A supplier of drive systems needs an AC servo motor with a built-in holding brake and an absolute encoder. Each motor drives one axis of a packaging machine directly. Some axes are vertical, so the load must stay put when the power fails. At switch-on the axis must know its position at once, whole turns included, and nobody will service a battery.

The machine builder reviews its suppliers every year and can fit any motor with the same face and plugs. Those interfaces therefore can't change, and each delivery must match the last. The motor sits in a crowded frame, where its bolts are tightened from behind the face.

The maker is an electric-motor works and will build 20,000 a year. Its sheet press gives one piece a stroke.

| Need | Target or limit |
|---|---|
| Output | 750 W at 3000 rpm; 2.39 N m rated, 8.4 N m peak; 6000 rpm at most |
| Drive | 230 V supply; 4.6 A rated, 16.9 A peak |
| Brake | holds 2.5 N m unpowered; opens on 24 V ±10% |
| Encoder | 23 bits a turn, turns counted without a battery; 5 V, RS-485 |
| Shaft load | 490 N across at mid-length, 196 N along, either way; 10,000 h at 3000 rpm |
| Heat | winding rise of 105 K at most (class F), in air of 40 °C, on a painted 250 x 250 x 6 mm aluminium plate |
| Protection | IP67 with plugs on, except where the shaft passes |
| Room | 170 mm behind the mounting face; 55 mm above the axis, unplugged |
| Mass | 4.5 kg at most |
| Machine face | 80 mm square; pilot 70 h7, 3 mm high; four 6 mm holes on a 90 mm circle |
| Shaft end | 19 h6, ending 35 mm before the mounting face; 6 x 6 x 25 key; M5 tap, 12 mm deep |
| Plugs on the top | power and earth, four contacts at 3.1 mm; brake, two pins; encoder, four pins |

## Design

The machine fixes the face, the shaft end and the plugs. I can choose what lies behind the face, inside an 80 mm square whose corners must stay open so that a key reaches the bolts. I cut a channel of 5.2 mm radius round each bolt's axis, along the whole body. That leaves room for a core 76 mm across.

The shaft load sets the bearings. 490 N at mid-length acts 26 mm ahead of the front bearing's middle, and the bearings stand 113 mm apart. The front one carries 490 x 139 / 113 = 603 N, the rear one 113 N. I take a 6204 in front and a 6202 behind. The rear bearing is clamped, so that the encoder's gap stays steady. The front one slides against a 90 N wave washer and lets the shaft grow. A push of 196 N therefore puts 286 N along the rear bearing.

**Getting the torque into 51 mm of iron**

At peak the rotor surface must carry 8.4 / (2π x 0.0235² x 0.051) = 47 kPa of shear, with a 47 mm bore and a 51 mm stack. An induction rotor at perhaps 25 kPa would need a stack of 97 mm, which takes the motor to 200 mm behind the face, against 170 allowed. So I use magnets: eight poles of N48SH against twelve teeth. They stand in two rows 7.5 degrees apart, half the 15 degree cogging period. A glass-fibre band 0.2 mm thick holds them and leaves a running gap of 0.5 mm. At 6000 rpm each 7.6 g magnet pulls with about 63 N, which is only some 16 MPa in the band.

Each tooth takes 40 turns of 0.75 mm wire. A one-piece core wound by needle would need a lane of about 2.5 mm between coils, where I leave 0.6 mm. That would cost a quarter of the copper space and raise the copper loss from 75 W to about 100 W, which the heat limit can't bear. I split the core instead. Ready-wound PPS bobbins slide onto a star of teeth from outside, and a yoke ring is pressed over them.

Star, yoke and rotor are stacks of 102 sheets each, 0.5 mm thick. With one piece a stroke that is 306 strokes a motor; 0.35 mm sheet would take 438, so I accept about 22 W of iron loss.

**Getting the heat out through the face**

The machine's plate is the main cooler, so the winding sits next to the flange and the brake behind it. A brake in front would push the core back by 27 mm. An aluminium ring with a 2.5 mm wall joins the yoke to the flange; if it carried all 97 W of copper and iron loss over its 13.5 mm, it would drop 11 K. At 40 mm it would drop 34 K.

An aluminium frame round the stator would cool better than resin. Its wall would be only 1.8 mm at the corner channels, though, and the end turns would still need potting and insulation. I mould the body in thermoset (bakelite) over the wired stator. One shot insulates the winding, forms the power receptacle and partly screens the rotor from brake dust. The compound must be filled to conduct 1.5 W/mK; an ordinary grade would overheat the winding.

The flange and the brake housing are die-cast in A380, because both need cored pockets and accurate bores, and 20,000 a year carries the dies. Four M4 x 120 screws tie housing and body to the flange, with 6.9 mm of thread in it. Each joint has a spigot and an O-ring of 1.5 mm cord squeezed to 1.2 mm.

**A brake sized for a tired lining**

Six springs of 35 N press a steel armature on a friction disc, which lies against a fixed plate. With both faces at a mean radius of 23.7 mm, 210 N gives 2 x 0.4 x 210 x 0.0237 = 4.0 N m. One face would give 2.0 N m and fail. If friction falls to 0.28, two faces still give 2.8 N m.

The coil, 1060 turns and 65 ohms, draws 0.37 A at 24 V. Ground spacers, graded to suit each disc, set the gap to 0.12 mm. I estimate that the hot coil at 21.6 V still opens a gap of 0.26 mm, which leaves 0.14 mm for wear. The magnet body and the hexagon hub are sintered; the armature and plate are blanked and ground.

**Counting turns without a battery**

A train of gears could remember the turns, but it needs its own bearings and wears. I put a ring magnet in the code wheel's hub instead, facing a Wiegand sensor on the board, whose pulses power the turn counter. A glass disc and a reflective chip read the angle within the turn. The hub sits on a 1:10 taper, so it has no play. The bearing's retainer stands in a recess bored with the bearing seat, and pegs carry that position through to the board. A steel shield lies between brake and encoder.

**Leads and assembly**

The three phase contacts are soldered into a ring board behind the winding, which links the coils. Earth runs by a brass rod pressed through every yoke sheet and screwed to the flange. The brake's socket slides onto the receptacle's bent pins as the brake goes in. The encoder's four leads have a service loop and a keyed plug.

The rotor goes into the flange first, then the stator over it on a slide, so that the magnets can't snatch it. The housing, with brake and rear bearing already in, is pressed on by the bearing's inner ring while the shaft's output end stands on an anvil; no ball takes the force. Circlip, shield, code wheel, board and cover follow. The brake can be taken out for service without unsoldering. The winding can't be repaired.

**Check against the brief**

- **Rated torque:** to be tested. By my sum 0.55 N m/A x 4.6 A = 2.53 N m, less about 0.1 N m of drag, leaves 2.43. A 50 mm stack would leave 2.38, a hair under the 2.39 needed. The last millimetre costs six strokes a motor and about 4 V at 6000 rpm, and the tie screws' heads are sunk 1 mm deeper for it, to keep their thread in the flange.
- **Peak torque:** to be tested. I estimate 8.7 N m at the shaft at 16.9 A, with the iron saturating.
- **6000 rpm:** to be tested. The hot motor makes 0.55 x 628 / √3 = 199 V between lines, and a cold one more, under the 230 V supply but above the 200 V I count on from the drive. The buyer must say whether it can weaken the field there.
- **Brake:** holding isn't shown. At a friction of 0.28 a worn brake keeps 2.7 N m against 2.5, so springs 8% weak would fail; their force tolerance must be set to suit. The lining's friction and opening at low voltage are to be tested.
- **Encoder:** the disc and chip are bought for 23 bits. The turn counter's chip, 5 mm square, and the RS-485 driver, 3 mm square, lie on the back of the board, 2 mm clear of the Wiegand sensor. Accuracy, turn counting and the link are to be tested.
- **Shaft load:** met for fatigue. The rear bearing, at about 510 N equivalent against a rating of 7.65 kN, lasts nearly 19,000 h, and the front one, at 603 N against 12.7 kN, over 50,000 h; 10,000 are asked. Both need a high-temperature grease, whose life near 120 °C is to be tested.
- **Winding rise:** to be tested. I estimate 100 K, and the margin to 105 K is smaller than my likely error. The brake's 9 W must still be added; above 105 K the body needs a compound that conducts better.
- **IP67:** to be tested. The shaft has no seal, so this motor mustn't stand where oil or water reaches the face.
- **Room:** met, with 154 of 170 mm behind the face and 48.5 of 55 mm above the axis, or 49.3 mm with the transit cap on.
- **Mass:** met, at no more than 3.9 kg of the 4.5 allowed.
- **Face, shaft end, plugs and bolt access:** met, with an 80 mm square, 70 h7 x 3 pilot, 6 mm holes on 90 mm, 19 h6 x 35 shaft with key and M5 tap, and 4, 2 and 4 contacts. M5 heads of 8.5 mm pass the 10.4 mm channels.
- **Deliveries alike:** not shown. Torque, brake and encoder need acceptance limits for every motor.

Three weak spots remain. The brake's disc and armature need play to slide, so a held shaft can still rock by about 0.9 degrees; I have to ask the buyer if a vertical load may sink that far. The winding has no temperature sensor, so the drive must guard it by current, also to be asked. The encoder board runs near 90 °C, only 15 K below the 105 °C for which its chips and glue are bought; the ring magnet that faces it is of a grade that bears 150 °C.

design.py (build123d, millimetres) builds the pieces and their assembly, and ends with product, the parts list, where each made piece names the folder of its shop programs. Its other words: bodies: what moves as one, the first standing still; joins: how the copies of a body hold; joints: a tree, each at 0 in the pose drawn; after: joints that move first; flexible: thin and springy; stops: copies that meet at the end of a range; springs: their two ends; cables: drawn only; order: each copy with the way it comes from, and how far; show: about six seconds of the product at work; part_of: the larger machine; in_place: wound, tied or threaded where it sits; yearly: how many are made in a year; spec: the ratings, loads, sizes and flows of such a product; drives: what moves each axis; tools: tool points with their payload. Part 1 of 3:

FILE: design.py
"""AC servo motor, 750 W at 3000 rpm, 80 mm flange, with holding brake and absolute encoder.

Pieces on the motor's axis have z along it toward the rear, y toward the receptacles and x toward the far side.
Sizes that end in _AT are stations: distances behind the mounting face.
"""

import math

from build123d import *


# Outline of the frame
SQUARE = 80
AXIS_HEIGHT = SQUARE / 2
CHANNEL_R, CHANNEL_LIP_R, CHANNEL_SPLAY = 5.2, 3, 6  # corner channels, which let a key reach the flange bolts
BODY_AT, HOUSING_AT, COVER_AT, OVERALL = 8.5, 83.5, 127, 154
LOBE_X, LOBE_Y = 22, 35.5  # tie screws take one lobe of each corner, cover screws the other
M2_CLEAR, M3_CLEAR, M4_CLEAR = 2.4, 3.4, 4.5
M3_SINK_D, M3_SUNK = 6.9, 0.1  # takes an ISO 10642 head just under the face
PITCH = {2: 0.4, 3: 0.5, 4: 0.7, 5: 0.8}
STOCK = 0.5  # on the castings' machined faces
DIE_DRAFT, CORE_DRAFT, MOULD_DRAFT = 1.7, 3.5, 1
LEAD_IN, ROOT_R = 0.5, 0.6

# The three housing joints are alike: a spigot that bears on 2 mm or more of its register, with an O-ring round its root
REGISTER_D, COVER_REGISTER_D, REGISTER_DEPTH = 71, 71.25, 4  # the cover's is as moulded
SPIGOT_D, SPIGOT_H, SPIGOT_EDGE = REGISTER_D - 0.06, 3.7, 0.3
SEAL_CORD, GLAND_D, GLAND_DEPTH, GLAND_EDGE = 1.5, 74.6, 1.2, 0.2

# Flange: the 80 mm servo face, with a 70 h7 pilot and four holes on a 90 circle
FLANGE_T, FLANGE_R = 8, 7
PILOT_D, PILOT_H = 70, 3
BOLT_CIRCLE, BOLT_D = 90, 6
FLANGE_EDGE = 0.3  # breaks the cut edges of the mounting side: cast in at the rim and the pockets, countersunk at the holes
SHAFT_HOLE_D = 20.5  # no oil seal
NOSE_END = 15  # the flange's spigot holds the front bearing, and reaches the end turns' resin
FLANGE_POCKET_ID, FLANGE_POCKET_OD, FLANGE_POCKETS, FLANGE_RIB, FLANGE_FLOOR = 53.5, 64.5, 8, 2.5, 11.5  # cored from the pilot's face

# Bearings: bore, outside, width, inner ring's outside
FRONT_BEARING, REAR_BEARING = (20, 47, 14, 28.6), (15, 35, 11, 21.4)
FRONT_BEARING_AT, REAR_BEARING_AT = 1.5, COVER_AT - REAR_BEARING[2]
SEAT_PLAY = 0.02  # H7 seats
BEARING_PROUD = 0.15  # the rear outer ring stands above its boss, so that the retainer clamps it and lies square on its ground face
WAVE_OD, WAVE_ID, WAVE_T, WAVE_H = 46.6, 39.2, 0.6, 2.2
WAVE_PRESS = 0.3
WASHER_AT = FRONT_BEARING_AT - WAVE_H
CLIP_T, CLIP_GROOVE_D, CLIP_GROOVE_W = 1, 14.3, 1.1  # DIN 471

# Stator: a star of 12 teeth takes ready-wound bobbins, a yoke ring closes over it, and resin buries all that is live
# 40 turns of 0.75 grade 2 wire a tooth, in layers of 9, 8, 9, 8, 5 and 1, and four coils in series a phase give 0.82 ohm cold and 0.55 N m/A hot
SHEET, SHEETS = 0.5, 102
STACK, STACK_AT = SHEET * SHEETS, 22
CORE_D, BORE_D, TEETH, FIRST_TOOTH = 76, 47, 12, 15
TOOTH_W, TOOTH_FROM, TOOTH_TO, TOOTH_END = 5.8, 24.7, 33.9, 35
SHOE_WEB_T, SHOE_WEB_L = 0.6, 2.2  # webs join the shoes into one star
CORE_NOTCH_D, CORE_NOTCHES, CORE_NOTCH_ANGLE = 2, 4, 30  # the resin keys into the rim, and runs through four teeth's ends as dowels
BOBBIN_WALL, BOBBIN_PLAY, COIL_GAP, WIRE_D = 0.8, 0.1, 0.3, 0.75
BOBBIN_R = BOBBIN_WALL / 2  # at the cheeks' roots, where the first turn nests; the mouths are rounded by one wall more
PIN_D, PIN_L, PIN_DEPTH, PIN_X, PIN_Y = 1.2, 7, 3, 24.3, 4.4  # each coil ends on two pins in its bobbin
PIN_BLOCK_W, PIN_BLOCK_FROM, WRAP_ROOM, BOARD_REST_W = 11.2, 2.5, 1.5, 2
BOARD_T, STAR_AT, STAR_D, STAR_BORE, STAR_HOLE = 1.6, 82.2, 67, 37, 1.5
WEB_AT, WEB_BORE, PIN_COVER = 79.3, 34, 1.3  # the resin round the star board parts the rotor's room from the brake's

# Heat: about 75 W in the copper and 22 W in the iron leave by a moulded-in ring between yoke and flange, and through the resin over the front end turns.
# With paste on the flange's spigot, resin of 1.5 W/mK and a 250 x 250 x 6 plate, the winding rises by about 100 K, of the 105 K of class F
HEAT_RING_L, HEAT_RING_GROOVE, PASTE_GAP = STACK_AT - BODY_AT, (2, 0.5), 0.1

# Earth: a knurled brass rod is pressed through an ear of every yoke sheet; one screw holds the earth contact on it, another the flange
EARTH_ROD, EARTH_ROD_D, EARTH_ROD_L, EARTH_TAP_DEPTH = (-21, 35.2), 4.5, 66, 8
EAR_D, LUG_W, EARTH_LEG_W, LUG_BEND_R = 6.5, 5.8, 2.2, 0.5
LUG_AT = BODY_AT + EARTH_ROD_L

# Power receptacle, moulded with the body
POWER_AT, POWER_X = 72, -12.6
POWER_PAD, POWER_PAD_H = (25.6, 19), 1  # across and along the motor
POWER_SCREWS = ((11, -7.1), (11, 7.1), (-10.2, 7.1))
SHROUD, SHROUD_H, SHROUD_CORNER = (15.4, 13.7), 4.3, 1.2
BLADE_POCKET, BLADE_ROW = (12.5, 4.6), 3.05
WALL_NOTCH = (1, 1, 1.5)
CONTACTS, CONTACT_PITCH, CONTACT_T = 4, 3.1, 0.5  # U, V, W and earth, each forked into two blades
BLADE_W, BLADE_H, BLADE_TIP = 4.2, 3.8, 0.3
BRIDGE_Y, STRAP_W, LEG_AT, TAIL_W, TAIL_Y, TAIL_END = 38.7, 1.4, 79.9, 1.2, 28.2, 84.6  # the tails stand in the star board
INSERT_D, INSERT_L = 3, 2.5
SEAM_AT, SEAM_X, SEAM_DEPTH, PAD_BLEND_R = 80.3, 22, 0.15, 0.6  # a shallow step runs from the pad across the body's top

# Rotor: 8 poles in two rows, on two bonded packs
POLES, ROW_OFFSET = 8, 7.5
ROTOR_SEAT_D, ROTOR_CORE_D, RIB_W, RIB_H = 27, 38.6, 0.9, 0.7
STACKING_D, STACKING_R = 2.5, 16.3  # two holes lie half the rows' offset beside a pole; with one pack turned over, two pins clock both
MAGNET_CROWN, MAGNET_EDGE, MAGNET_ARC, GLUE_LINE = 3.45, 1.1, 41.5, 0.05
MAGNET_L, BAND_T = 25.2, 0.2
RING_D, RING_BORE, RING_T = 42, 26, 5
COLLAR_D, COLLAR_L = 29.4, 1  # stops the packs and the front ring
PRESS, BEARING_FIT, KEY_FIT = 0.04, 0.01, 0.02  # rings and core, on knurls; m5 journals; P9 keyways

# Shaft: 19 h6 with a DIN 6885 keyway and an M5 centre tap
SHAFT_D, SHAFT_OUT = 19, 35
SHOULDER_AT, SHOULDER_EDGE = -PILOT_H - 0.5, 0.2  # a hub stops clear of the pilot
KEY, KEY_FROM_END, KEY_DEPTH, KEY_ANGLE = (6, 25), 3, 3.5, -45
END_TAP, END_TAP_DEPTH = 5, 12
HUB_SEAT_D, HUB_AT, HUB_L = 20, 82, 11.2
HUB_KEY, HUB_KEY_DEPTH = (5, 10), 3
ABUTMENT_D = 19.7  # leaves the 6202 a face 19.3 across
STUB_D, STUB_TAPER, STUB_AT, SHAFT_END, STUB_TAP_DEPTH = 8, 1 / 10, 129.2, 135, 8  # the encoder's hub centres itself on a taper

# Brake: six springs of 35 N on two faces at R23.7 hold 4 N m at the lining's friction of 0.4, and 2.8 N m at 0.28
# The hot coil at 21.6 V still opens it when wear has widened the gap to 0.26
BRAKE_D, BRAKE_SEAT_AT, MAGNET_BODY_L, MAGNET_BODY_BORE = 68, 114.5, 17, 22
GROOVE_ID, GROOVE_OD, GROOVE_DEPTH, LEAD_SLOT_W, CHANNEL_Y = 36, 52, 13, 5.2, 29.3
BRAKE_GAP, ARMATURE_T, DISC_T, PLATE_T = 0.12, 3.8, 3, 2.8  # spacers are graded by 0.02 to suit the disc
ARMATURE_BORE, PLATE_BORE = 22, 38
MAGNET_BODY_AT = BRAKE_SEAT_AT - MAGNET_BODY_L
ARMATURE_AT = MAGNET_BODY_AT - BRAKE_GAP - ARMATURE_T
DISC_AT = ARMATURE_AT - DISC_T
PLATE_AT = DISC_AT - PLATE_T
BRAKE_CIRCLE_R, BRAKE_SCREW_R, SPRING_ANGLE, SPACER_ANGLE, BRAKE_SCREW_ANGLE = 29.7, 29.25, 15, 45, 105
SPRINGS, SPRING_D, SPRING_WIRE, SPRING_COILS, SPRING_FREE = 6, 5, 0.8, 7, 15.5
SPRING_POCKET_D, SPRING_POCKET_DEPTH = 5.3, 11
SPRING_FITTED = SPRING_POCKET_DEPTH + BRAKE_GAP
SPACER_D, SPACER_BORE, SPACER_L, GUIDE_PLAY = 5, 3.2, MAGNET_BODY_AT - DISC_AT, 0.15
DISC_D, LINING_ID, DISC_RELIEF, DISC_BOSS_D, DISC_BOSS_L = 53.5, 41, 0.3, 36, 2.4
HEX_AF, HEX_CORNER_R, HEX_PLAY, PUNCH_LAND = 28, 3.5, 0.06, 0.25  # with the guides' play, 0.9 degrees of backlash
DISC_CORNER_R = 3
SPOOL_L, SPOOL_PLAY = 12.4, 0.1
SPOOL_ROOT_R, SPOOL_MOUTH_R = 0.5, 1.4  # the wall keeps its thickness from barrel to cheek
BRAKE_TAP_DEPTH = 9
COIL_SOCKET, COIL_SOCKET_PITCH, COIL_SOCKET_TAIL = (5.08, 2.5, 5), 2.54, 1  # plugs onto the receptacle's bent pins as the brake slides home
COIL_SOCKET_Y, COIL_SOCKET_AT = 30.9, 101.8

# Brake housing
TIE_HEAD_AT, TIE_SCREW_L, TIE_POCKET_X, TIE_POCKET_Y, TIE_POCKET_R = 121.6, 120, 16.8, 31.2, 5.3
CAVITY_D, BRAKE_SEAT_L, BRAKE_SEAT_PLAY = 70.2, 5, 0.2
WALL_END_AT, REAR_POCKET_D, REAR_BOSS_D, SHOULDER_D = 118.5, 67.2, 41, 30
RETAINER_R, RETAINER_ANGLE, LUG_D = 23, 30, 7.5
COVER_TAP_DEPTH, RETAINER_TAP_DEPTH = 10.5, 7
LOBE_CORE_D, LOBE_CORE_DRAFT, LOBE_PIN_D = 6.2, 1.4, 3.2  # each lobe is cored through, outside the seal
LOBE_TAIL, LOBE_TAIL_D = (19.5, 35.8), 5.8
BRAKE_PLUG_AT, SMALL_PAD, SMALL_PAD_H, SMALL_PAD_R = 106, (18.6, 13.4), 2.3, 2
SMALL_SCREWS, SMALL_TAP_DEPTH = (14, 8.2), 4
KNURL_RIDGES, KNURL_DEPTH = 36, 0.12  # on the M4 screws' heads

# Small receptacles and their shipping caps
SOCKET, SOCKET_H, SOCKET_R, SOCKET_KEY_R, RECEPTACLE_PIN_D = (10.6, 7.6), 6.2, 1.2, 0.7, 0.7
SOCKET_FOOT, SOCKET_TAIL, SOCKET_PLAY = (7.8, 5.6), 1.5, 0.4  # foot and shoulder are coated with sealant before they go in
BRAKE_FOOT_H, ENCODER_FOOT_H = 7.8, 3.5  # each foot lines its hole through the wall
BRAKE_KEY_W, BRAKE_KEY_H, BRAKE_PIN_BEND = 4.8, 2, 1.8  # a key under the brake's foot clocks the magnet body by its channel
CAP_BRIM, CAP_BRIM_R, CAP_WALL = (18.5, 15.3), 3, 0.8
CAP_PLAY, CAP_RIB, CAP_GRIP, CAP_RIB_L = 0.08, 0.8, 0.08, 3  # it grips by four short ribs, and comes off with about 10 N

# Encoder cover
COVER_T, COVER_WALL = 8, 2.2
LIMITER_D = 6  # steel sleeves take the cover screws' preload off the plastic
COVER_KEY_W, COVER_KEY_PLAY, COVER_KEY_FROM = 3, 0.5, 2  # a key in the register and a notch in the spigot, behind the seal: the cover fits one way
DOME_D, DOME_EDGE_R = 45, 2
ENCODER_PLUG_AT, ENCODER_PAD, ENCODER_PAD_Y = 142.6, (19, 14.4), 25.3
PLUG_RELIEF_W, PLUG_RELIEF_DEPTH, PLUG_RELIEF_SPLAY = 16, 2, 1
LOBE_POCKET, LOBE_POCKET_R = ((12.5, 37.3), (17, 35.1), (17, 37.3)), 1  # cored beside each screw, outside the seal
PANEL_W, PANEL_END_AT, PANEL_DEPTH = 25, 147.5, 0.8  # sunk panels on the dome's sides

# Encoder: the retainer's ground rim stands in a recess that is bored with the bearing's seat; two pegs of the carrier
# stand in its reamed holes, and two in the board, which puts the read head within about 0.1 of its track
RETAINER_D, RETAINER_PLAY, RETAINER_BORE, RETAINER_T = 68, 0.04, 24, 2.5
SHIELD_D, SHIELD_T, SHIELD_BORE = 39, 0.8, 17
CARRIER_AT = COVER_AT + RETAINER_T + SHIELD_T
CARRIER_D, CARRIER_WALL, CARRIER_H, POST_D, POST_R, POST_ANGLE = 38, 1.5, 11.6, 5, 16, 60
PEG_D, PEG_PLAY, PEG_R, PEG_ANGLE, PILLAR_D = 2, 0.04, 16.5, 90, 3.2
LOWER_PEG_L, UPPER_PEG_L = 2.8, 1.4
ENCODER_BOARD_AT = CARRIER_AT + CARRIER_H
CODE_DISC_D, CODE_DISC_T, CODE_DISC_AT, TRACK_R = 25, 1, 138.5, 10
DISC_HUB_AT, DISC_SEAT_D, DISC_HUB_FLANGE_D, DISC_HUB_FLANGE_T = 129.8, 14, 16, 0.8
COUNTER_MAGNET, COUNTER_MAGNET_AT = (12, 8, 3), 137.3  # the head of the hub's stainless screw lies in its bore
READ_HEAD, WIEGAND, HEADER, HEADER_Y = (5, 5, 0.9), (15, 5, 4.5), (6, 2.9, 4.25), -10.5
TURN_COUNTER, TURN_COUNTER_PLACE, LINE_DRIVER, LINE_DRIVER_PLACE = (5, 5, 0.9), (6, 7), (3, 3, 0.9), (7, -6)  # beside the Wiegand sensor, clear of the leads
HARNESS_PLUG, HARNESS_PITCH = (4.4, 1.8, 4.5), 1

# Labels, left blank: the approval label on the near side; the rating plate on the far side
LABEL, LABEL_T, LABEL_R, LABEL_AT = (33, 15.4), 0.15, 2, 46

UP = (Align.CENTER, Align.CENTER, Align.MIN)
DOWN = (Align.CENTER, Align.CENTER, Align.MAX)


def slope(degrees):
    return math.tan(math.radians(degrees))


def polar(radius, angle):
    return radius * math.cos(math.radians(angle)), radius * math.sin(math.radians(angle))


def circle_of(radius, count, first):
    return [polar(radius, first + k * 360 / count) for k in range(count)]


def pinwheel(x, y):
    return [(x, y), (-y, x), (-x, -y), (y, -x)]


def top_plane(x, y, z):
    """A plane on the receptacle side: its x runs across the motor, its y toward the front."""
    return Plane(origin=(x, y, z), x_dir=(1, 0, 0), z_dir=(0, 1, 0))


TIE_SCREWS, COVER_SCREWS = pinwheel(LOBE_X, LOBE_Y), pinwheel(-LOBE_X, LOBE_Y)
BOLTS = circle_of(BOLT_CIRCLE / 2, 4, 45)
SPRING_PLACES = circle_of(BRAKE_CIRCLE_R, SPRINGS, SPRING_ANGLE)
SPACER_PLACES = circle_of(BRAKE_CIRCLE_R, 3, SPACER_ANGLE)
BRAKE_SCREWS = circle_of(BRAKE_SCREW_R, 3, BRAKE_SCREW_ANGLE)
RETAINER_SCREWS = circle_of(RETAINER_R, 3, RETAINER_ANGLE)
POSTS, PEGS = circle_of(POST_R, 3, POST_ANGLE), circle_of(PEG_R, 2, PEG_ANGLE)
TOOTH_ANGLES = [FIRST_TOOTH + k * 360 / TEETH for k in range(TEETH)]
RESIN_DOWELS = circle_of(TOOTH_END, CORE_NOTCHES, 0)
EAR_R, EAR_ANGLE = math.hypot(*EARTH_ROD), math.degrees(math.atan2(EARTH_ROD[1], EARTH_ROD[0])) - FIRST_TOOTH
PIN_R, PIN_SPREAD = math.hypot(PIN_X, PIN_Y), math.degrees(math.atan2(PIN_Y, PIN_X))
COIL_PINS = [polar(PIN_R, angle + side * PIN_SPREAD) for angle in TOOTH_ANGLES for side in (-1, 1)]
STACKING_HOLES = circle_of(STACKING_R, 2, ROW_OFFSET / 2)
CONTACT_XS = [POWER_X + ((CONTACTS - 1) / 2 - k) * CONTACT_PITCH for k in range(CONTACTS)]
PHASE_PADS = [(x, TAIL_Y) for x in CONTACT_XS[:-1]]
SMALL_HOLES = [(i * SMALL_SCREWS[0] / 2, j * SMALL_SCREWS[1] / 2) for i in (-1, 1) for j in (-1, 1)]
POWER_PAD_Y, BRAKE_PAD_Y = SQUARE / 2 + POWER_PAD_H, SQUARE / 2 + SMALL_PAD_H
BODY_L, HOUSING_L = HOUSING_AT - BODY_AT, COVER_AT - HOUSING_AT


def turned(points, rounds=()):
    """The solid that a half section of (radius, z) points sweeps about z; rounds: (index of a point, radius)."""
    with BuildPart() as solid:
        with BuildSketch(Plane.XZ) as section:
            with BuildLine():
                Polyline(*points, close=True)
            make_face()
            for index, radius in rounds:
                fillet(section.vertices().sort_by_distance((*points[index], 0))[0], radius)
        revolve(section.sketch, Axis.Z)
    return solid.part


def drill_depth(size, depth):
    return depth + 3 * PITCH[size]


def tapped_hole(size, depth):
    """A blind metric hole below z = 0, with its tapping drill's run-out and point."""
    core, deep = (size - PITCH[size]) / 2, drill_depth(size, depth)
    return turned([(0, 0), (size / 2, 0), (size / 2, -depth), (core, -depth), (core, -deep), (0, -deep - core / slope(59))])


def frame_outline():
    root = (BOLT_CIRCLE / 2 - CHANNEL_R / math.sin(math.radians(45 + CHANNEL_SPLAY))) / math.sqrt(2)
    lip = root - (SQUARE / 2 - root) * slope(CHANNEL_SPLAY)
    corners = zip(pinwheel(SQUARE / 2, lip), pinwheel(root, root), pinwheel(lip, SQUARE / 2))
    with BuildSketch() as outline:
        Polygon(*[point for corner in corners for point in corner], align=None)
        fillet([v for v in outline.vertices() if abs(abs(v.X) - abs(v.Y)) < 0.01], CHANNEL_R)
        fillet([v for v in outline.vertices() if max(abs(v.X), abs(v.Y)) > SQUARE / 2 - 0.01], CHANNEL_LIP_R)
    return outline.sketch


def countersunk_hole(depth):
    """A clearance hole above z = 0 for an M3 screw whose head lies at z = 0."""
    return turned([(0, 0), (M3_SINK_D / 2, 0), (M3_CLEAR / 2, (M3_SINK_D - M3_CLEAR) / 2), (M3_CLEAR / 2, depth), (0, depth)])


def register_profile(diameter, depth=REGISTER_DEPTH):
    """Half section of the gland and register that take a spigot, from the joint face at z = 0 inward."""
    r = diameter / 2
    return [(GLAND_D / 2, 0), (GLAND_D / 2, GLAND_DEPTH), (r + GLAND_EDGE, GLAND_DEPTH), (r, GLAND_DEPTH + GLAND_EDGE), (r, depth)]


def spigot_profile(face, high, inner):
    """Turned outline of a spigot on the joint face at z = face, from its bore outward."""
    r, top = SPIGOT_D / 2, face + high
    return [(inner, top), (r - SPIGOT_EDGE, top), (r, top - SPIGOT_EDGE), (r, face), (SQUARE * 0.7, face)]


def skimmed(profile, z):
    """What a tool takes off between a turned outline and the plane z."""
    return turned([*profile, (profile[-1][0], z), (profile[0][0], z)])


# ---------------------------------------------------------------- flange
FRONT_SEAT_R = (FRONT_BEARING[1] + SEAT_PLAY) / 2
FLANGE_FRONT = [(0, -PILOT_H), (PILOT_D / 2 - LEAD_IN, -PILOT_H), (PILOT_D / 2, LEAD_IN - PILOT_H), (PILOT_D / 2, 0), (SQUARE * 0.7, 0)]
FLANGE_REAR = spigot_profile(BODY_AT, NOSE_END - BODY_AT, FRONT_SEAT_R - 2)
FLANGE_BORE = [(FRONT_SEAT_R + LEAD_IN, NOSE_END), (FRONT_SEAT_R, NOSE_END - LEAD_IN), (FRONT_SEAT_R, WASHER_AT), (SHAFT_HOLE_D / 2, WASHER_AT), (SHAFT_HOLE_D / 2, -PILOT_H - 1)]


def flange_casting():
    seat, pilot, spigot = FRONT_SEAT_R - STOCK, PILOT_D / 2 + STOCK, SPIGOT_D / 2 + STOCK
    front, land, top = -PILOT_H - STOCK, BODY_AT + STOCK, NOSE_END + STOCK
    with BuildPart() as casting:
        with BuildSketch(Plane.XY.offset(FLANGE_T)):
            RectangleRounded(SQUARE, SQUARE, FLANGE_R)
        extrude(amount=-FLANGE_T - STOCK, taper=DIE_DRAFT)
        chamfer(casting.faces().sort_by(Axis.Z)[0].edges(), STOCK + FLANGE_EDGE)
        with BuildSketch(Plane.XY.offset(FLANGE_T)):  # the land under the stator body
            add(frame_outline())
        extrude(amount=land - FLANGE_T)
        add(turned([(0, front), (pilot - 0.15, front), (pilot, -STOCK), (pilot + 1, -STOCK), (pilot + 1, 0), (0, 0)], [(2, ROOT_R)]))
        add(turned([(0, 0), (spigot + 1, 0), (spigot + 1, land), (spigot + 0.15, land), (spigot - 0.15, top), (0, top)], [(3, ROOT_R)]))
        floor = WASHER_AT + STOCK
        add(turned([(0, floor), (seat - 0.5, floor), (seat + 0.2, top), (0, top)], [(1, 0.8)]), mode=Mode.SUBTRACT)
        with BuildSketch(Plane.XY.offset(front)) as pockets:
            Circle(FLANGE_POCKET_OD / 2)
            Circle(FLANGE_POCKET_ID / 2, mode=Mode.SUBTRACT)
            with PolarLocations(FLANGE_POCKET_OD / 2, FLANGE_POCKETS):
                Rectangle(FLANGE_POCKET_OD - FRONT_BEARING[1], FLANGE_RIB, mode=Mode.SUBTRACT)
            fillet(pockets.vertices(), 2)
        extrude(amount=FLANGE_FLOOR - front, taper=CORE_DRAFT - 0.5, mode=Mode.SUBTRACT)
        fillet(casting.faces().filter_by(Plane.XY).filter_by_position(Axis.Z, FLANGE_FLOOR - 0.01, FLANGE_FLOOR + 0.01).edges(), 0.8)
        chamfer(casting.faces().sort_by(Axis.Z)[0].inner_wires().edges(), STOCK + FLANGE_EDGE)
        with Locations(*[(x, y, FLANGE_T) for x, y in BOLTS]):
            Cone(BOLT_D / 2 - 0.8, BOLT_D / 2 - 0.3, FLANGE_T + STOCK, align=DOWN, mode=Mode.SUBTRACT)
    return casting.part


def make_flange():
    with BuildPart() as flange:
        add(flange_casting())
        add(skimmed(FLANGE_FRONT, -PILOT_H - 2), mode=Mode.SUBTRACT)
        add(skimmed(FLANGE_REAR, NOSE_END + 2), mode=Mode.SUBTRACT)
        add(turned([(0, NOSE_END), *FLANGE_BORE, (0, FLANGE_BORE[-1][1])]), mode=Mode.SUBTRACT)
        for places, size in ((BOLTS, BOLT_D), (TIE_SCREWS, 4)):  # the tie screws' holes are M4, through
            with Locations(*[Location((x, y, 0), (180, 0, 0)) for x, y in places]):
                CounterSinkHole(size / 2, size / 2 + FLANGE_EDGE, counter_sink_angle=90)
        with Locations(EARTH_ROD):
            add(countersunk_hole(BODY_AT), mode=Mode.SUBTRACT)
    return flange.part


# ---------------------------------------------------------------- stator
def round_the_core(side):
    """The outline that repeats these points, on the +y side of the tooth along +x, on both sides of every tooth."""
    tooth = [complex(x, -y) for x, y in side[::-1]] + [complex(x, y) for x, y in side]
    points = [point * complex(*polar(1, k * 360 / TEETH)) for k in range(TEETH) for point in tooth]
    return [(p.real, p.imag) for p, q in zip(points, points[1:] + points[:1]) if abs(p - q) > 0.001]


def star_outline():
    lip = 180 / TEETH - math.degrees(math.asin(SHOE_WEB_L / BORE_D))
    return round_the_core([(TOOTH_END, TOOTH_W / 2), (TOOTH_FROM, TOOTH_W / 2), polar(BORE_D / 2 + SHOE_WEB_T, lip)])


def yoke_opening():
    notch = (TOOTH_W - PRESS) / 2
    return round_the_core([(TOOTH_END, notch), (TOOTH_TO, notch), (TOOTH_TO, TOOTH_TO * slope(180 / TEETH))])


def core_outline():
    with BuildSketch() as outline:
        Circle(CORE_D / 2)
        with PolarLocations(EAR_R - EAR_D / 2, 1, EAR_ANGLE):  # the earth rod's ear
            SlotCenterToCenter(EAR_D, EAR_D)
        with PolarLocations(CORE_D / 2, CORE_NOTCHES, CORE_NOTCH_ANGLE):
            Circle(CORE_NOTCH_D / 2, mode=Mode.SUBTRACT)
    return outline.sketch


def make_stator_lamination():
    with BuildPart() as sheet:
        with BuildSketch():
            Polygon(*star_outline(), align=None)
            Circle(BORE_D / 2, mode=Mode.SUBTRACT)
            with Locations(*RESIN_DOWELS):
                Circle(CORE_NOTCH_D / 2, mode=Mode.SUBTRACT)
        extrude(amount=SHEET)
    return sheet.part


def make_yoke_lamination():
    with BuildPart() as sheet:
        with BuildSketch():
            add(core_outline())
            Polygon(*yoke_opening(), align=None, mode=Mode.SUBTRACT)
            with PolarLocations(EAR_R, 1, EAR_ANGLE):
                Circle((EARTH_ROD_D - PRESS) / 2, mode=Mode.SUBTRACT)
            with Locations(*RESIN_DOWELS):
                Circle(CORE_NOTCH_D / 2, mode=Mode.SUBTRACT)
        extrude(amount=SHEET)
    return sheet.part


BOBBIN_TO = TOOTH_TO - BOBBIN_PLAY / 2
COIL_FROM, COIL_TO = TOOTH_FROM + BOBBIN_WALL, BOBBIN_TO - BOBBIN_WALL
SLEEVE_HALF, SLEEVE_END = ((size + BOBBIN_PLAY) / 2 + BOBBIN_WALL for size in (TOOTH_W, STACK))
BOARD_Z = STAR_AT - STACK_AT - STACK / 2
BLOCK_Z = BOARD_Z - WRAP_ROOM
PIN_FEET = [(PIN_X, side * PIN_Y, BLOCK_Z - PIN_DEPTH) for side in (-1, 1)]


def coil_section(radius):
    """Width, length and corner of the room for wire, across the tooth at this radius."""
    build = radius * slope(180 / TEETH) - COIL_GAP - SLEEVE_HALF
    return 2 * (SLEEVE_HALF + build), 2 * (SLEEVE_END + build), BOBBIN_WALL + build


def bobbin_passage():
    """It narrows by draft from both ends to the middle, where it holds on to the tooth."""
    half = (BOBBIN_TO - TOOTH_FROM) / 2
    with BuildPart() as passage:
        for start, amount in ((TOOTH_FROM, half), (BOBBIN_TO, -half)):
            with BuildSketch(Plane.YZ.offset(start)):
                Rectangle(TOOTH_W + BOBBIN_PLAY, STACK + BOBBIN_PLAY)
            extrude(amount=amount, taper=MOULD_DRAFT / 2)
    return passage.part


def pin_block():
    """Behind the inner cheek, flush with the bore; a rib between the pins carries the star board."""
    start = STACK / 2 + PIN_BLOCK_FROM
    with BuildPart() as block:
        for wide, end in ((PIN_BLOCK_W, BLOCK_Z), (BOARD_REST_W, BOARD_Z)):
            with BuildSketch(Plane.XY.offset(start)):
                Rectangle(COIL_FROM, wide, align=(Align.MIN, Align.CENTER))
                Circle(BORE_D / 2, mode=Mode.SUBTRACT)
            extrude(amount=end - start)
    return block.part


def pin_holes():
    with BuildPart() as holes:
        with Locations(*PIN_FEET):
            Cylinder((PIN_D - PRESS) / 2, PIN_DEPTH, align=UP)
    return holes.part


def bobbin_former():
    """The sleeve and its two cheeks, on which the coil is wound."""
    with BuildPart() as former:
        with BuildSketch(Plane.YZ.offset(TOOTH_FROM)):
            RectangleRounded(2 * SLEEVE_HALF, 2 * SLEEVE_END, BOBBIN_WALL)
        extrude(amount=BOBBIN_TO - TOOTH_FROM)
        for cheek in (TOOTH_FROM, COIL_TO):
            with BuildSketch(Plane.YZ.offset(cheek)):
                RectangleRounded(*coil_section(cheek))
            extrude(amount=BOBBIN_WALL)
        fillet([edge for face in former.faces() for root in face.inner_wires() for edge in root.edges()], BOBBIN_R)
    return former.part


def make_stator_bobbin():
    """On the tooth along +x, about the middle of the stack."""
    with BuildPart() as bobbin:
        add(bobbin_former())
        add(bobbin_passage(), mode=Mode.SUBTRACT)
        fillet([edge for face in bobbin.faces() for mouth in face.inner_wires() for edge in mouth.edges()], BOBBIN_R + BOBBIN_WALL)
        add(pin_block())
        add(pin_holes(), mode=Mode.SUBTRACT)
    return bobbin.part


def make_coil_pin():
    with BuildPart() as pin:
        Cylinder(PIN_D / 2, PIN_L, align=UP)
    return pin.part


def coil_ends():
    """Both ends of the wire rise beside the pin block, and are wound round their pins."""
    rise = COIL_FROM + WIRE_D / 2 + 0.05
    with BuildPart() as ends:
        with Locations(*[(rise, y, SLEEVE_END) for _, y, _ in PIN_FEET]):
            Cylinder(WIRE_D / 2, BLOCK_Z - SLEEVE_END, align=UP)
        with BuildSketch(Plane.XY.offset(BLOCK_Z)):
            with Locations(*[(x, y) for x, y, _ in PIN_FEET]):
                Circle(PIN_D / 2 + WIRE_D)
                Rectangle(rise + WIRE_D / 2 + 0.05 - PIN_X, WIRE_D + 0.1, align=(Align.MIN, Align.CENTER))
        extrude(amount=WIRE_D)
    return ends.part


def make_coil():
    with BuildPart() as coil:
        with BuildSketch(Plane.YZ.offset(COIL_TO)):
            RectangleRounded(*coil_section(COIL_TO))
        extrude(amount=COIL_FROM - COIL_TO, taper=180 / TEETH)
        add(bobbin_former(), mode=Mode.SUBTRACT)
        add(coil_ends())
        with Locations(*PIN_FEET):
            add(make_coil_pin(), mode=Mode.SUBTRACT)
    return coil.part


def make_slot_resin():
    """Fills a slot between the bobbins and coils of two teeth, and parts their phases; the slot lies beside the tooth along +x."""
    inner, outer = ((radius, coil_section(radius)[0] / 2) for radius in (TOOTH_FROM, COIL_TO))
    shoe, lip = star_outline()[4:6]
    side = [lip, shoe, inner, outer, (TOOTH_TO, outer[1])]
    middle = complex(*polar(1, 360 / TEETH))
    other = [(p.real, p.imag) for p in (complex(x, -y) * middle for x, y in side[::-1])]
    with BuildPart() as resin:
        with BuildSketch():
            Polygon(*side, (TOOTH_TO, TOOTH_TO * slope(180 / TEETH)), *other, align=None)
        extrude(amount=STACK)
    return resin.part


BLADE_IN, BLADE_OUT, STRAP_TOP = BLADE_ROW - BLADE_W / 2, BLADE_ROW + BLADE_W / 2, BRIDGE_Y + STRAP_W
LUG_ROOT = LUG_AT - POWER_AT + CONTACT_T + LUG_BEND_R
LUG_EYE = CONTACT_XS[-1] + CONTACT_T / 2 - EARTH_ROD[0]


def contact_fork():
    """Two blades on a strap, from the rear round to the front; x from the middle of the receptacle toward the rear, y from the motor's axis."""
    top = POWER_PAD_Y + BLADE_H
    blade = lambda a, b: [(b, STRAP_TOP), (b, top - BLADE_TIP), (b - BLADE_TIP, top), (a + BLADE_TIP, top), (a, top - BLADE_TIP), (a, STRAP_TOP)]
    return [*blade(BLADE_IN, BLADE_OUT), *blade(-BLADE_OUT, -BLADE_IN)[:-1], (-BLADE_OUT, BRIDGE_Y)]


def power_outline():
    leg, end, low, high = LEG_AT - POWER_AT, TAIL_END - POWER_AT, TAIL_Y - TAIL_W / 2, TAIL_Y + TAIL_W / 2
    back, knee = leg + STRAP_W, STRAP_W
    return [*contact_fork(), (leg - knee, BRIDGE_Y), (leg, BRIDGE_Y - knee), (leg, low), (end - BLADE_TIP, low), (end, low + BLADE_TIP), (end, high - BLADE_TIP),
            (end - BLADE_TIP, high), (back, high), (back, BRIDGE_Y - knee + 0.6), (leg - knee + 0.6, STRAP_TOP)]


def earth_outline(lug=()):
    """lug: the points of the lug as it lies flat."""
    low, back = EARTH_ROD[1] - LUG_W / 2, LUG_ROOT + EARTH_LEG_W
    return [*contact_fork(), (LUG_ROOT, BRIDGE_Y), *lug, (LUG_ROOT, low), (back, low), (back, STRAP_TOP)]


def make_power_contact():
    with BuildPart() as contact:
        with BuildSketch():
            Polygon(*power_outline(), align=None)
        extrude(amount=CONTACT_T)
    return contact.part


def make_earth_contact(eye=True):
    """Its lug is bent aside, to lie on the end of the earth rod."""
    flat, y = CONTACT_T + LUG_BEND_R, EARTH_ROD[1]
    with BuildPart() as contact:
        with BuildSketch():
            Polygon(*earth_outline(), align=None)
        extrude(amount=CONTACT_T)
        with BuildSketch(Plane.XZ.offset(-y)):
            with Locations((LUG_ROOT, flat)):
                Circle(flat)
                Circle(LUG_BEND_R, mode=Mode.SUBTRACT)
                Rectangle(flat, flat, align=Align.MAX, mode=Mode.INTERSECT)
        extrude(amount=LUG_W / 2, both=True)
        with BuildSketch(Plane.YZ.offset(LUG_ROOT - flat)):
            with Locations((y, LUG_EYE)):
                Rectangle(LUG_W, LUG_EYE - flat, align=(Align.CENTER, Align.MAX))
                Circle(LUG_W / 2)
                if eye:
                    Circle(M3_CLEAR / 2, mode=Mode.SUBTRACT)
        extrude(amount=CONTACT_T)
    return contact.part


def placed_contacts():
    return [*(place * make_power_contact() for place in CONTACT_PLACES[:-1]), CONTACT_PLACES[-1] * make_earth_contact(eye=False)]


CONTACT_PLACES = [Plane(origin=(x + CONTACT_T / 2, 0, POWER_AT - BODY_AT), x_dir=(0, 0, 1), z_dir=(-1, 0, 0)).location for x in CONTACT_XS]
POWER_INSERT_PLACES = [top_plane(POWER_X + x, POWER_PAD_Y, POWER_AT - BODY_AT + z).location for x, z in POWER_SCREWS]


def heat_ring_outside():
    r, (wide, deep) = CORE_D / 2, HEAT_RING_GROOVE
    start, end = (HEAT_RING_L - wide) / 2, (HEAT_RING_L + wide) / 2
    return [(r, 0), (r, start), (r - deep, start), (r - deep, end), (r, end), (r, HEAT_RING_L)]


def make_heat_ring():
    """Its bore is the flange's register, which the mould's mandrel holds true to the stator's bore; the resin keys into its groove."""
    return turned(heat_ring_outside() + register_profile(REGISTER_D, HEAT_RING_L)[::-1])


def wound_pole():
    """A bobbin with its coil and pins, as the resin meets it."""
    with BuildPart() as pole:
        with BuildSketch(Plane.YZ.offset(COIL_TO)) as cheek:
            RectangleRounded(*coil_section(COIL_TO))
        extrude(amount=TOOTH_TO - COIL_TO)
        extrude(cheek.sketch, TOOTH_FROM - COIL_TO, taper=180 / TEETH)
        add([pin_block(), coil_ends()])
        with Locations(*PIN_FEET):
            add(make_coil_pin())
    return pole.part


def wired_stator():
    """The stator as it stands in the body's mould. Its slots are full; the compound runs between the end turns, and buries the board and every joint."""
    front = STACK_AT - BODY_AT
    with BuildPart() as stator:
        with BuildSketch(Plane.XY.offset(front).rotated((0, 0, FIRST_TOOTH))):
            add(core_outline())
            with Locations(*RESIN_DOWELS):
                Circle(CORE_NOTCH_D / 2, mode=Mode.SUBTRACT)
        extrude(amount=STACK)
        Cylinder(BORE_D / 2, BODY_L, align=UP, mode=Mode.SUBTRACT)
        with Locations((0, 0, front + STACK / 2)), PolarLocations(0, TEETH, FIRST_TOOTH):
            add(wound_pole())
        with Locations((0, 0, STAR_AT - BODY_AT)):
            add(ring(STAR_D, STAR_BORE, BOARD_T))
        add(placed_contacts())
        with Locations(EARTH_ROD):
            Cylinder(EARTH_ROD_D / 2, EARTH_ROD_L, align=UP)
        with Locations((*EARTH_ROD, EARTH_ROD_L + CONTACT_T)):
            add(turned([(0, 0), *SCREW_HEADS["ISO7380", 3][0][1:], (0, SCREW_HEADS["ISO7380", 3][0][-1][1])]))
    return stator.part


def body_skin():
    pad = top_plane(POWER_X, POWER_PAD_Y, POWER_AT - BODY_AT)
    with BuildPart() as skin:
        with BuildSketch():
            add(frame_outline())
        extrude(amount=BODY_L)
        with Locations((POWER_X, SQUARE / 2 - SEAM_DEPTH, SEAM_AT - BODY_AT)):
            Box(SEAM_X - POWER_X, 1, HOUSING_AT - SEAM_AT, align=Align.MIN, mode=Mode.SUBTRACT)
        with BuildSketch(pad):
            RectangleRounded(*POWER_PAD, 1)
        extrude(amount=-POWER_PAD_H - CHANNEL_LIP_R)
        fillet(skin.faces().filter_by(Plane.XZ).sort_by(Axis.Y)[-1].edges(), PAD_BLEND_R)
        with BuildSketch(pad) as shroud:
            Rectangle(*SHROUD)
            chamfer(shroud.vertices(), SHROUD_CORNER)
        extrude(amount=SHROUD_H, taper=MOULD_DRAFT / 2)
        with BuildSketch(pad.offset(SHROUD_H)) as pockets:
            with Locations((0, BLADE_ROW), (0, -BLADE_ROW)):
                Rectangle(*BLADE_POCKET)
            chamfer([v for v in pockets.vertices() if abs(v.Y) > BLADE_ROW], SHROUD_CORNER / 2)
        extrude(amount=-SHROUD_H, taper=MOULD_DRAFT / 2, mode=Mode.SUBTRACT)
        with BuildSketch(pad.offset(SHROUD_H)):  # keying notches, on alternate ends of the live blades
            for k, x in enumerate(CONTACT_XS[:3]):
                with Locations(*[(x - POWER_X, row - (-1) ** k * BLADE_POCKET[1] / 2) for row in (-BLADE_ROW, BLADE_ROW)]):
                    Rectangle(*WALL_NOTCH[:2])
        extrude(amount=-WALL_NOTCH[2], mode=Mode.SUBTRACT)
    return skin.part


def body_spigot(stock=0):
    r, top = SPIGOT_D / 2, BODY_L + SPIGOT_H
    return turned([(0, BODY_L), (r + stock, BODY_L), (r + stock / 2, top - SPIGOT_EDGE - stock / 2), (r - SPIGOT_EDGE, top), (0, top)])


def rotor_room():
    """From the heat ring's mouth to the web; behind the stack it steps in, so that resin covers the bobbins' pin blocks."""
    wall, floor, web, r = GLAND_D / 2 + 0.1, NOSE_END + PASTE_GAP - BODY_AT, WEB_AT - BODY_AT, BORE_D / 2
    front, step = STACK_AT - BODY_AT, STACK_AT + STACK + 1 - BODY_AT
    return turned([(0, 0), (wall, 0), (wall, floor), (r + 0.2, floor), (r + 0.1, front - 1), (r, front), (r, step), (r - PIN_COVER, step), (r - PIN_COVER - 0.1, web), (0, web)])


def hub_room():
    web, top = WEB_AT - BODY_AT, BODY_L + SPIGOT_H
    return turned([(0, web), (WEB_BORE / 2 - (top - web) * slope(MOULD_DRAFT), web), (WEB_BORE / 2, top), (0, top)])


def tie_holes():
    """Four holes that open by draft from the middle toward both ends."""
    length, wide = BODY_L, M4_CLEAR + BODY_L * slope(0.55)
    with BuildPart() as holes:
        with Locations(*TIE_SCREWS):
            add(turned([(0, 0), (wide / 2, 0), (M4_CLEAR / 2, length / 2), (wide / 2, length), (0, length)]))
    return holes.part


def make_stator_body():
    with BuildPart() as body:
        add(body_skin())
        add(body_spigot())
        for hollow in (rotor_room(), hub_room(), tie_holes(), make_heat_ring(), wired_stator()):
            add(hollow, mode=Mode.SUBTRACT)
        with Locations(*POWER_INSERT_PLACES):
            Hole(INSERT_D / 2, INSERT_L)
    return body.part


def make_star_board():
    with BuildPart() as board:
        with BuildSketch():
            Circle(STAR_D / 2)
            Circle(STAR_BORE / 2, mode=Mode.SUBTRACT)
            with Locations(*COIL_PINS, *PHASE_PADS):
                Circle(STAR_HOLE / 2, mode=Mode.SUBTRACT)
        extrude(amount=BOARD_T)
    return board.part


# ---------------------------------------------------------------- rotor
# Steps of the shaft from the front: diameter, the station where it ends, and the chamfer of the corner there
SHAFT_STEPS = [
    (SHAFT_D, SHOULDER_AT, SHOULDER_EDGE),
    (FRONT_BEARING[0] + BEARING_FIT, FRONT_BEARING_AT + FRONT_BEARING[2], SHOULDER_EDGE),
    (RING_BORE + PRESS, STACK_AT - COLLAR_L, SHOULDER_EDGE),  # knurled
    (COLLAR_D, STACK_AT, SHOULDER_EDGE),
    (ROTOR_SEAT_D + PRESS, STACK_AT + STACK, LEAD_IN),  # knurled
    (RING_BORE + PRESS, HUB_AT, LEAD_IN),  # knurled
    (HUB_SEAT_D + PRESS / 2, HUB_AT + HUB_L + 0.6, LEAD_IN),
    (ABUTMENT_D, REAR_BEARING_AT, SHOULDER_EDGE),
    (REAR_BEARING[0] + BEARING_FIT, STUB_AT, 0.3),
]
KEY_AT, HUB_KEY_AT = KEY_FROM_END + KEY[1] / 2 - SHAFT_OUT, HUB_AT + HUB_L / 2 + 0.3
KEYWAYS = [(KEY, KEY_AT, SHAFT_D / 2 - KEY_DEPTH), (HUB_KEY, HUB_KEY_AT, HUB_SEAT_D / 2 - HUB_KEY_DEPTH)]


def stub_radius(station):
    return (STUB_D - (station - STUB_AT) * STUB_TAPER) / 2


def shaft_profile(ground=(), stock=0):
    """(radius, station) from the front end to the rear; each outside corner has a chamfer. The taper and the steps in ground keep stock."""
    radii = [(0, 0), *((d / 2, d / 2 + stock * (k in ground)) for k, (d, _, _) in enumerate(SHAFT_STEPS)), (STUB_D / 2, STUB_D / 2 + stock)]
    points = []
    for (_, station, edge), before, after in zip([(0, -SHAFT_OUT, LEAD_IN), *SHAFT_STEPS], radii, radii[1:]):
        (small, low), (large, high) = sorted((before, after))
        way = 1 if after > before else -1
        foot = small if large - small < edge + 0.1 else large - edge  # a low step is all lead-in
        corner = [(low, station + way * (low - foot))] if low >= foot else [(low, station), (foot, station)]
        points += [*corner, (high, station + way * (high - foot))][::way]
    tip = stub_radius(SHAFT_END - LEAD_IN)
    return [*points[1:], (tip + stock, SHAFT_END - LEAD_IN - stock), (tip - LEAD_IN, SHAFT_END)]


def make_shaft():
    with BuildPart() as shaft:
        add(turned([(0, -SHAFT_OUT), *shaft_profile(), (0, SHAFT_END)]))
        with BuildSketch(Plane.XY.offset(COVER_AT)):
            Circle(REAR_BEARING[0])
            Circle(CLIP_GROOVE_D / 2, mode=Mode.SUBTRACT)
        extrude(amount=CLIP_GROOVE_W, mode=Mode.SUBTRACT)
        for (wide, length), middle, floor in KEYWAYS:
            with BuildSketch(Plane.YZ.offset(floor)):
                with Locations((0, middle)):
                    SlotOverall(length, wide - KEY_FIT, rotation=90)
            extrude(amount=wide, mode=Mode.SUBTRACT)
        for face, size, depth in ((Location((0, 0, -SHAFT_OUT), (180, 0, 0)), END_TAP, END_TAP_DEPTH), (Location((0, 0, SHAFT_END)), 3, STUB_TAP_DEPTH)):
            with Locations(face):
                add(tapped_hole(size, depth), mode=Mode.SUBTRACT)
                Cone(0, size / 2 + 0.3, (size / 2 + 0.3) / slope(30), align=DOWN, mode=Mode.SUBTRACT)  # 60 degree centre
    return shaft.part


def rotor_outline():
    with BuildSketch() as outline:
        Circle(ROTOR_CORE_D / 2)
        with PolarLocations(ROTOR_CORE_D / 2, POLES, 180 / POLES):  # ribs that space the magnets
            Rectangle(2 * RIB_H, RIB_W)
    return outline.sketch


def make_rotor_lamination():
    with BuildPart() as sheet:
        with BuildSketch():
            add(rotor_outline())
            Circle(ROTOR_SEAT_D / 2, mode=Mode.SUBTRACT)
            with Locations(*STACKING_HOLES):
                Circle(STACKING_D / 2, mode=Mode.SUBTRACT)
        extrude(amount=SHEET)
    return sheet.part


BAND_R = ROTOR_CORE_D / 2 + GLUE_LINE + MAGNET_CROWN


def make_magnet():
    base, half = ROTOR_CORE_D / 2 + GLUE_LINE, MAGNET_ARC / 2
    with BuildPart() as magnet:
        with BuildSketch():
            with BuildLine():
                inner = ThreePointArc(polar(base, -half), (base, 0), polar(base, half))
                outer = ThreePointArc(polar(base + MAGNET_EDGE, -half), (BAND_R, 0), polar(base + MAGNET_EDGE, half))
                Line(inner @ 0, outer @ 0)
                Line(inner @ 1, outer @ 1)
            make_face()
        extrude(amount=MAGNET_L / 2, both=True)
    return magnet.part


def ring(outside, bore, length):
    with BuildPart() as part:
        with BuildSketch():
            Circle(outside / 2)
            Circle(bore / 2, mode=Mode.SUBTRACT)
        extrude(amount=length)
    return part.part


def make_magnet_band():
    return ring(2 * (BAND_R + BAND_T), 2 * BAND_R, STACK)


def make_balance_ring():
    with BuildPart() as part:
        add(ring(RING_D, RING_BORE, RING_T))
        chamfer(part.edges().filter_by(GeomType.CIRCLE), 0.3)
    return part.part


# ---------------------------------------------------------------- brake
def hexagon(across_flats, corner):
    with BuildSketch() as outline:
        RegularPolygon(across_flats / 2, 6, major_radius=False)
        fillet(outline.vertices(), corner)
    return outline.sketch

def hub_bore(diameter):
    with BuildSketch() as outline:
        Circle(diameter / 2)
        Rectangle(HUB_SEAT_D / 2 - HUB_KEY_DEPTH + HUB_KEY[0] + 0.3, HUB_KEY[0] + 0.03, align=(Align.MIN, Align.CENTER))  # DIN 6885 keyway
    return outline.sketch


def make_brake_hub(bore=HUB_SEAT_D):
    with BuildPart() as hub:
        with BuildSketch():
            add(hexagon(HEX_AF, HEX_CORNER_R))
        extrude(amount=HUB_L - LEAD_IN)
        for z, less in ((HUB_L - LEAD_IN, PUNCH_LAND), (HUB_L, PUNCH_LAND + 1.2 * LEAD_IN)):  # lead-in for the disc, with a land for the punch
            with BuildSketch(Plane.XY.offset(z)):
                add(hexagon(HEX_AF - 2 * less, HEX_CORNER_R - less))
        loft()
        with BuildSketch():
            add(hub_bore(bore))
        extrude(amount=HUB_L, mode=Mode.SUBTRACT)
        Cone(HUB_SEAT_D / 2 + LEAD_IN, HUB_SEAT_D / 2 - LEAD_IN, 2 * LEAD_IN, align=UP, mode=Mode.SUBTRACT)
    return hub.part


def disc_body(stock=0):
    """The lining, with a boss that lengthens its bearing on the hub; stock lies on both friction faces."""
    inner, outer, boss, ramp = LINING_ID / 2, DISC_D / 2, DISC_BOSS_D / 2, 1 + stock / DISC_RELIEF
    face = [(inner - 1, DISC_RELIEF), (inner - 1 + ramp, -stock), (outer - 0.1, -stock)]
    return turned([(0, -DISC_BOSS_L), (boss - 0.1, -DISC_BOSS_L), (boss, DISC_RELIEF), *face, (outer, DISC_T / 2),
                   *[(r, DISC_T - z) for r, z in face[::-1]], (0, DISC_T - DISC_RELIEF)])


def disc_lead_in(depth=LEAD_IN):
    """The hexagon's mouth, on the side from which the hub comes."""
    with BuildPart() as mouth:
        for z in (0, depth):
            with BuildSketch(Plane.XY.offset(z - DISC_BOSS_L)):
                add(hexagon(HEX_AF + HEX_PLAY + 2 * (LEAD_IN - z), DISC_CORNER_R + LEAD_IN - z))
        loft()
    return mouth.part


def make_friction_disc():
    with BuildPart() as disc:
        add(disc_body())
        with BuildSketch():
            add(hexagon(HEX_AF + HEX_PLAY, DISC_CORNER_R))
        extrude(amount=DISC_T, both=True, mode=Mode.SUBTRACT)
        add(disc_lead_in(), mode=Mode.SUBTRACT)
    return disc.part


def armature_outline():
    with BuildSketch() as outline:
        Circle(BRAKE_D / 2)
        with PolarLocations(BRAKE_CIRCLE_R + SPACER_D / 2, 3, SPACER_ANGLE):  # the spacers guide it
            SlotCenterToCenter(SPACER_D, SPACER_D + GUIDE_PLAY, mode=Mode.SUBTRACT)
    return outline.sketch


def make_armature():
    with BuildPart() as armature:
        with BuildSketch():
            add(armature_outline())
            Circle(ARMATURE_BORE / 2, mode=Mode.SUBTRACT)
        extrude(amount=ARMATURE_T)
    return armature.part


def make_brake_plate():
    with BuildPart() as plate:
        add(ring(BRAKE_D, PLATE_BORE, PLATE_T))
        with Locations(*SPACER_PLACES):
            add(countersunk_hole(PLATE_T), mode=Mode.SUBTRACT)
    return plate.part


def brake_outline():
    """The round of the magnet body, with a channel from end to end that passes the receptacle's key and pins."""
    with BuildSketch() as outline:
        Circle(BRAKE_D / 2)
        with Locations((0, CHANNEL_Y)):
            Rectangle(LEAD_SLOT_W, BRAKE_D, align=(Align.CENTER, Align.MIN), mode=Mode.SUBTRACT)
    return outline.sketch


def coil_groove():
    with BuildSketch() as groove:
        Circle(GROOVE_OD / 2)
        Rectangle(LEAD_SLOT_W, BRAKE_D, align=(Align.CENTER, Align.MIN))
        add(brake_outline(), mode=Mode.INTERSECT)
        Circle(GROOVE_ID / 2, mode=Mode.SUBTRACT)
    return groove.sketch


def magnet_body_blank(face=0):
    with BuildPart() as blank:
        with BuildSketch(Plane.XY.offset(face)):
            add(brake_outline())
            Circle(MAGNET_BODY_BORE / 2, mode=Mode.SUBTRACT)
        extrude(amount=MAGNET_BODY_L - face)
        with BuildSketch(Plane.XY.offset(face)):
            add(coil_groove())
        extrude(amount=GROOVE_DEPTH - face, mode=Mode.SUBTRACT)
    return blank.part


def make_magnet_body():
    with BuildPart() as body:
        add(magnet_body_blank())
        with Locations(*SPRING_PLACES):
            Cylinder(SPRING_POCKET_D / 2, SPRING_POCKET_DEPTH, align=UP, mode=Mode.SUBTRACT)
        with Locations(*[Location((x, y, 0), (180, 0, 0)) for x, y in SPACER_PLACES], *[Location((x, y, MAGNET_BODY_L)) for x, y in BRAKE_SCREWS]):
            add(tapped_hole(3, BRAKE_TAP_DEPTH), mode=Mode.SUBTRACT)
    return body.part


SPOOL_BORE_R, SPOOL_R = GROOVE_ID / 2 + SPOOL_PLAY, GROOVE_OD / 2 - SPOOL_PLAY
SPOOL_CHEEK = BOBBIN_WALL + (SPOOL_R - SPOOL_BORE_R) * slope(MOULD_DRAFT)


def spool_channel(radius):
    barrel = SPOOL_BORE_R + SPOOL_CHEEK
    cheek = SPOOL_CHEEK - (SPOOL_CHEEK - BOBBIN_WALL) * (radius - barrel) / (SPOOL_R - barrel)
    return [(radius, cheek), (barrel, SPOOL_CHEEK), (barrel, SPOOL_L - SPOOL_CHEEK), (radius, SPOOL_L - cheek)]


def make_brake_bobbin():
    return turned([(SPOOL_BORE_R + 0.12, 0), (SPOOL_R, 0), *spool_channel(SPOOL_R), (SPOOL_R, SPOOL_L), (SPOOL_BORE_R, SPOOL_L)],
                  [(0, SPOOL_MOUTH_R), (3, SPOOL_ROOT_R), (4, SPOOL_ROOT_R), (7, SPOOL_MOUTH_R)])


def make_brake_coil():
    return turned(spool_channel(SPOOL_R - 0.4), [(1, SPOOL_ROOT_R), (2, SPOOL_ROOT_R)])


def make_coil_socket():
    with BuildPart() as socket:
        Box(*COIL_SOCKET, align=UP)
        with GridLocations(COIL_SOCKET_PITCH, 0, 2, 1):
            Cylinder(0.25, COIL_SOCKET_TAIL, align=DOWN)
            with Locations((0, 0, COIL_SOCKET[2])):
                CounterSinkHole(RECEPTACLE_PIN_D / 2, 0.9, COIL_SOCKET[2] - 1, counter_sink_angle=90)
    return socket.part


def make_brake_spring():
    return ring(SPRING_D, SPRING_D - 2 * SPRING_WIRE, SPRING_FITTED)


def make_brake_spacer():
    with BuildPart() as spacer:
        add(ring(SPACER_D, SPACER_BORE, SPACER_L))
        chamfer(spacer.edges().filter_by(GeomType.CIRCLE).group_by(SortBy.RADIUS)[-1], 0.2)
    return spacer.part


# ---------------------------------------------------------------- brake housing
BRAKE_SEAT_Z, REAR_SEAT_Z, WALL_END_Z = BRAKE_SEAT_AT - HOUSING_AT, REAR_BEARING_AT - HOUSING_AT, WALL_END_AT - HOUSING_AT
BRAKE_SEAT_R, REAR_SEAT_R = (BRAKE_D + BRAKE_SEAT_PLAY) / 2, (REAR_BEARING[1] + SEAT_PLAY) / 2
HOUSING_FRONT = [*register_profile(REGISTER_D), (CAVITY_D / 2 - 0.6, REGISTER_DEPTH)]
HOUSING_REAR = spigot_profile(HOUSING_L, SPIGOT_H, REAR_POCKET_D / 2 - 1)
BRAKE_SEAT = [(BRAKE_SEAT_R + 0.3, BRAKE_SEAT_Z - BRAKE_SEAT_L - 0.5), (BRAKE_SEAT_R, BRAKE_SEAT_Z - BRAKE_SEAT_L + 0.5), (BRAKE_SEAT_R, BRAKE_SEAT_Z), (SHOULDER_D / 2, BRAKE_SEAT_Z)]
BOSS_FACE_Z, HOUSING_TOP, RECESS_R = HOUSING_L - BEARING_PROUD, HOUSING_L + SPIGOT_H, (RETAINER_D + RETAINER_PLAY) / 2
REAR_SEAT = [(RECESS_R + SPIGOT_EDGE, HOUSING_TOP), (RECESS_R, HOUSING_TOP - SPIGOT_EDGE), (RECESS_R, BOSS_FACE_Z),
             (REAR_SEAT_R + LEAD_IN, BOSS_FACE_Z), (REAR_SEAT_R, BOSS_FACE_Z - LEAD_IN), (REAR_SEAT_R, REAR_SEAT_Z), (SHOULDER_D / 2, REAR_SEAT_Z), (SHOULDER_D / 2, BRAKE_SEAT_Z - 1)]
LOBE_CORE_END = HOUSING_L - COVER_TAP_DEPTH
BRAKE_PAD = top_plane(0, BRAKE_PAD_Y, BRAKE_PLUG_AT - HOUSING_AT)


def housing_skin():
    spigot, face, end = SPIGOT_D / 2 + STOCK, HOUSING_L + STOCK, HOUSING_TOP + STOCK
    with BuildPart() as skin:
        with BuildSketch(Plane.XY.offset(-STOCK)):
            add(frame_outline())
        extrude(amount=HOUSING_L + 2 * STOCK)
        add(turned([(0, HOUSING_L), (spigot + 1, HOUSING_L), (spigot + 1, face), (spigot + 0.1, face), (spigot - 0.1, end), (0, end)], [(3, ROOT_R)]))
        with BuildSketch(BRAKE_PAD):
            RectangleRounded(*SMALL_PAD, SMALL_PAD_R)
        extrude(amount=-SMALL_PAD_H - 1, taper=-CORE_DRAFT)
        fillet(skin.faces().filter_by(Plane.XZ).sort_by(Axis.Y)[-2].inner_wires()[0].edges(), ROOT_R)
    return skin.part


def tie_pockets():
    side = SQUARE / 4
    with BuildPart() as pockets:
        with BuildSketch(Plane.XY.offset(TIE_HEAD_AT - HOUSING_AT)):
            with PolarLocations(0, 4), Locations((TIE_POCKET_X + side / 2, TIE_POCKET_Y + side / 2)):
                RectangleRounded(side, side, TIE_POCKET_R)
        extrude(amount=COVER_AT - TIE_HEAD_AT + STOCK, taper=-DIE_DRAFT)
    return pockets.part


def lobe_cores():
    """The two of one side: round the screw, with a tail toward the middle of the side."""
    away = math.dist(LOBE_TAIL, (LOBE_X, LOBE_Y))
    heading = math.degrees(math.atan2(LOBE_TAIL[1] - LOBE_Y, LOBE_TAIL[0] - LOBE_X))
    spread = math.degrees(math.acos((LOBE_CORE_D - LOBE_TAIL_D) / 2 / away))
    with BuildPart() as cores:
        for z in (-STOCK, LOBE_CORE_END):
            head, tail = (size / 2 - (z + STOCK) * slope(LOBE_CORE_DRAFT) for size in (LOBE_CORE_D, LOBE_TAIL_D))
            with BuildSketch(Plane.XY.offset(z)):
                with BuildLine():
                    back = CenterArc((LOBE_X, LOBE_Y), head, heading + spread, 360 - 2 * spread)
                    tip = CenterArc(LOBE_TAIL, tail, heading - spread, 2 * spread)
                    Line(back @ 1, tip @ 0)
                    Line(tip @ 1, back @ 0)
                make_face()
        loft()
        mirror(about=Plane.YZ)
    return cores.part
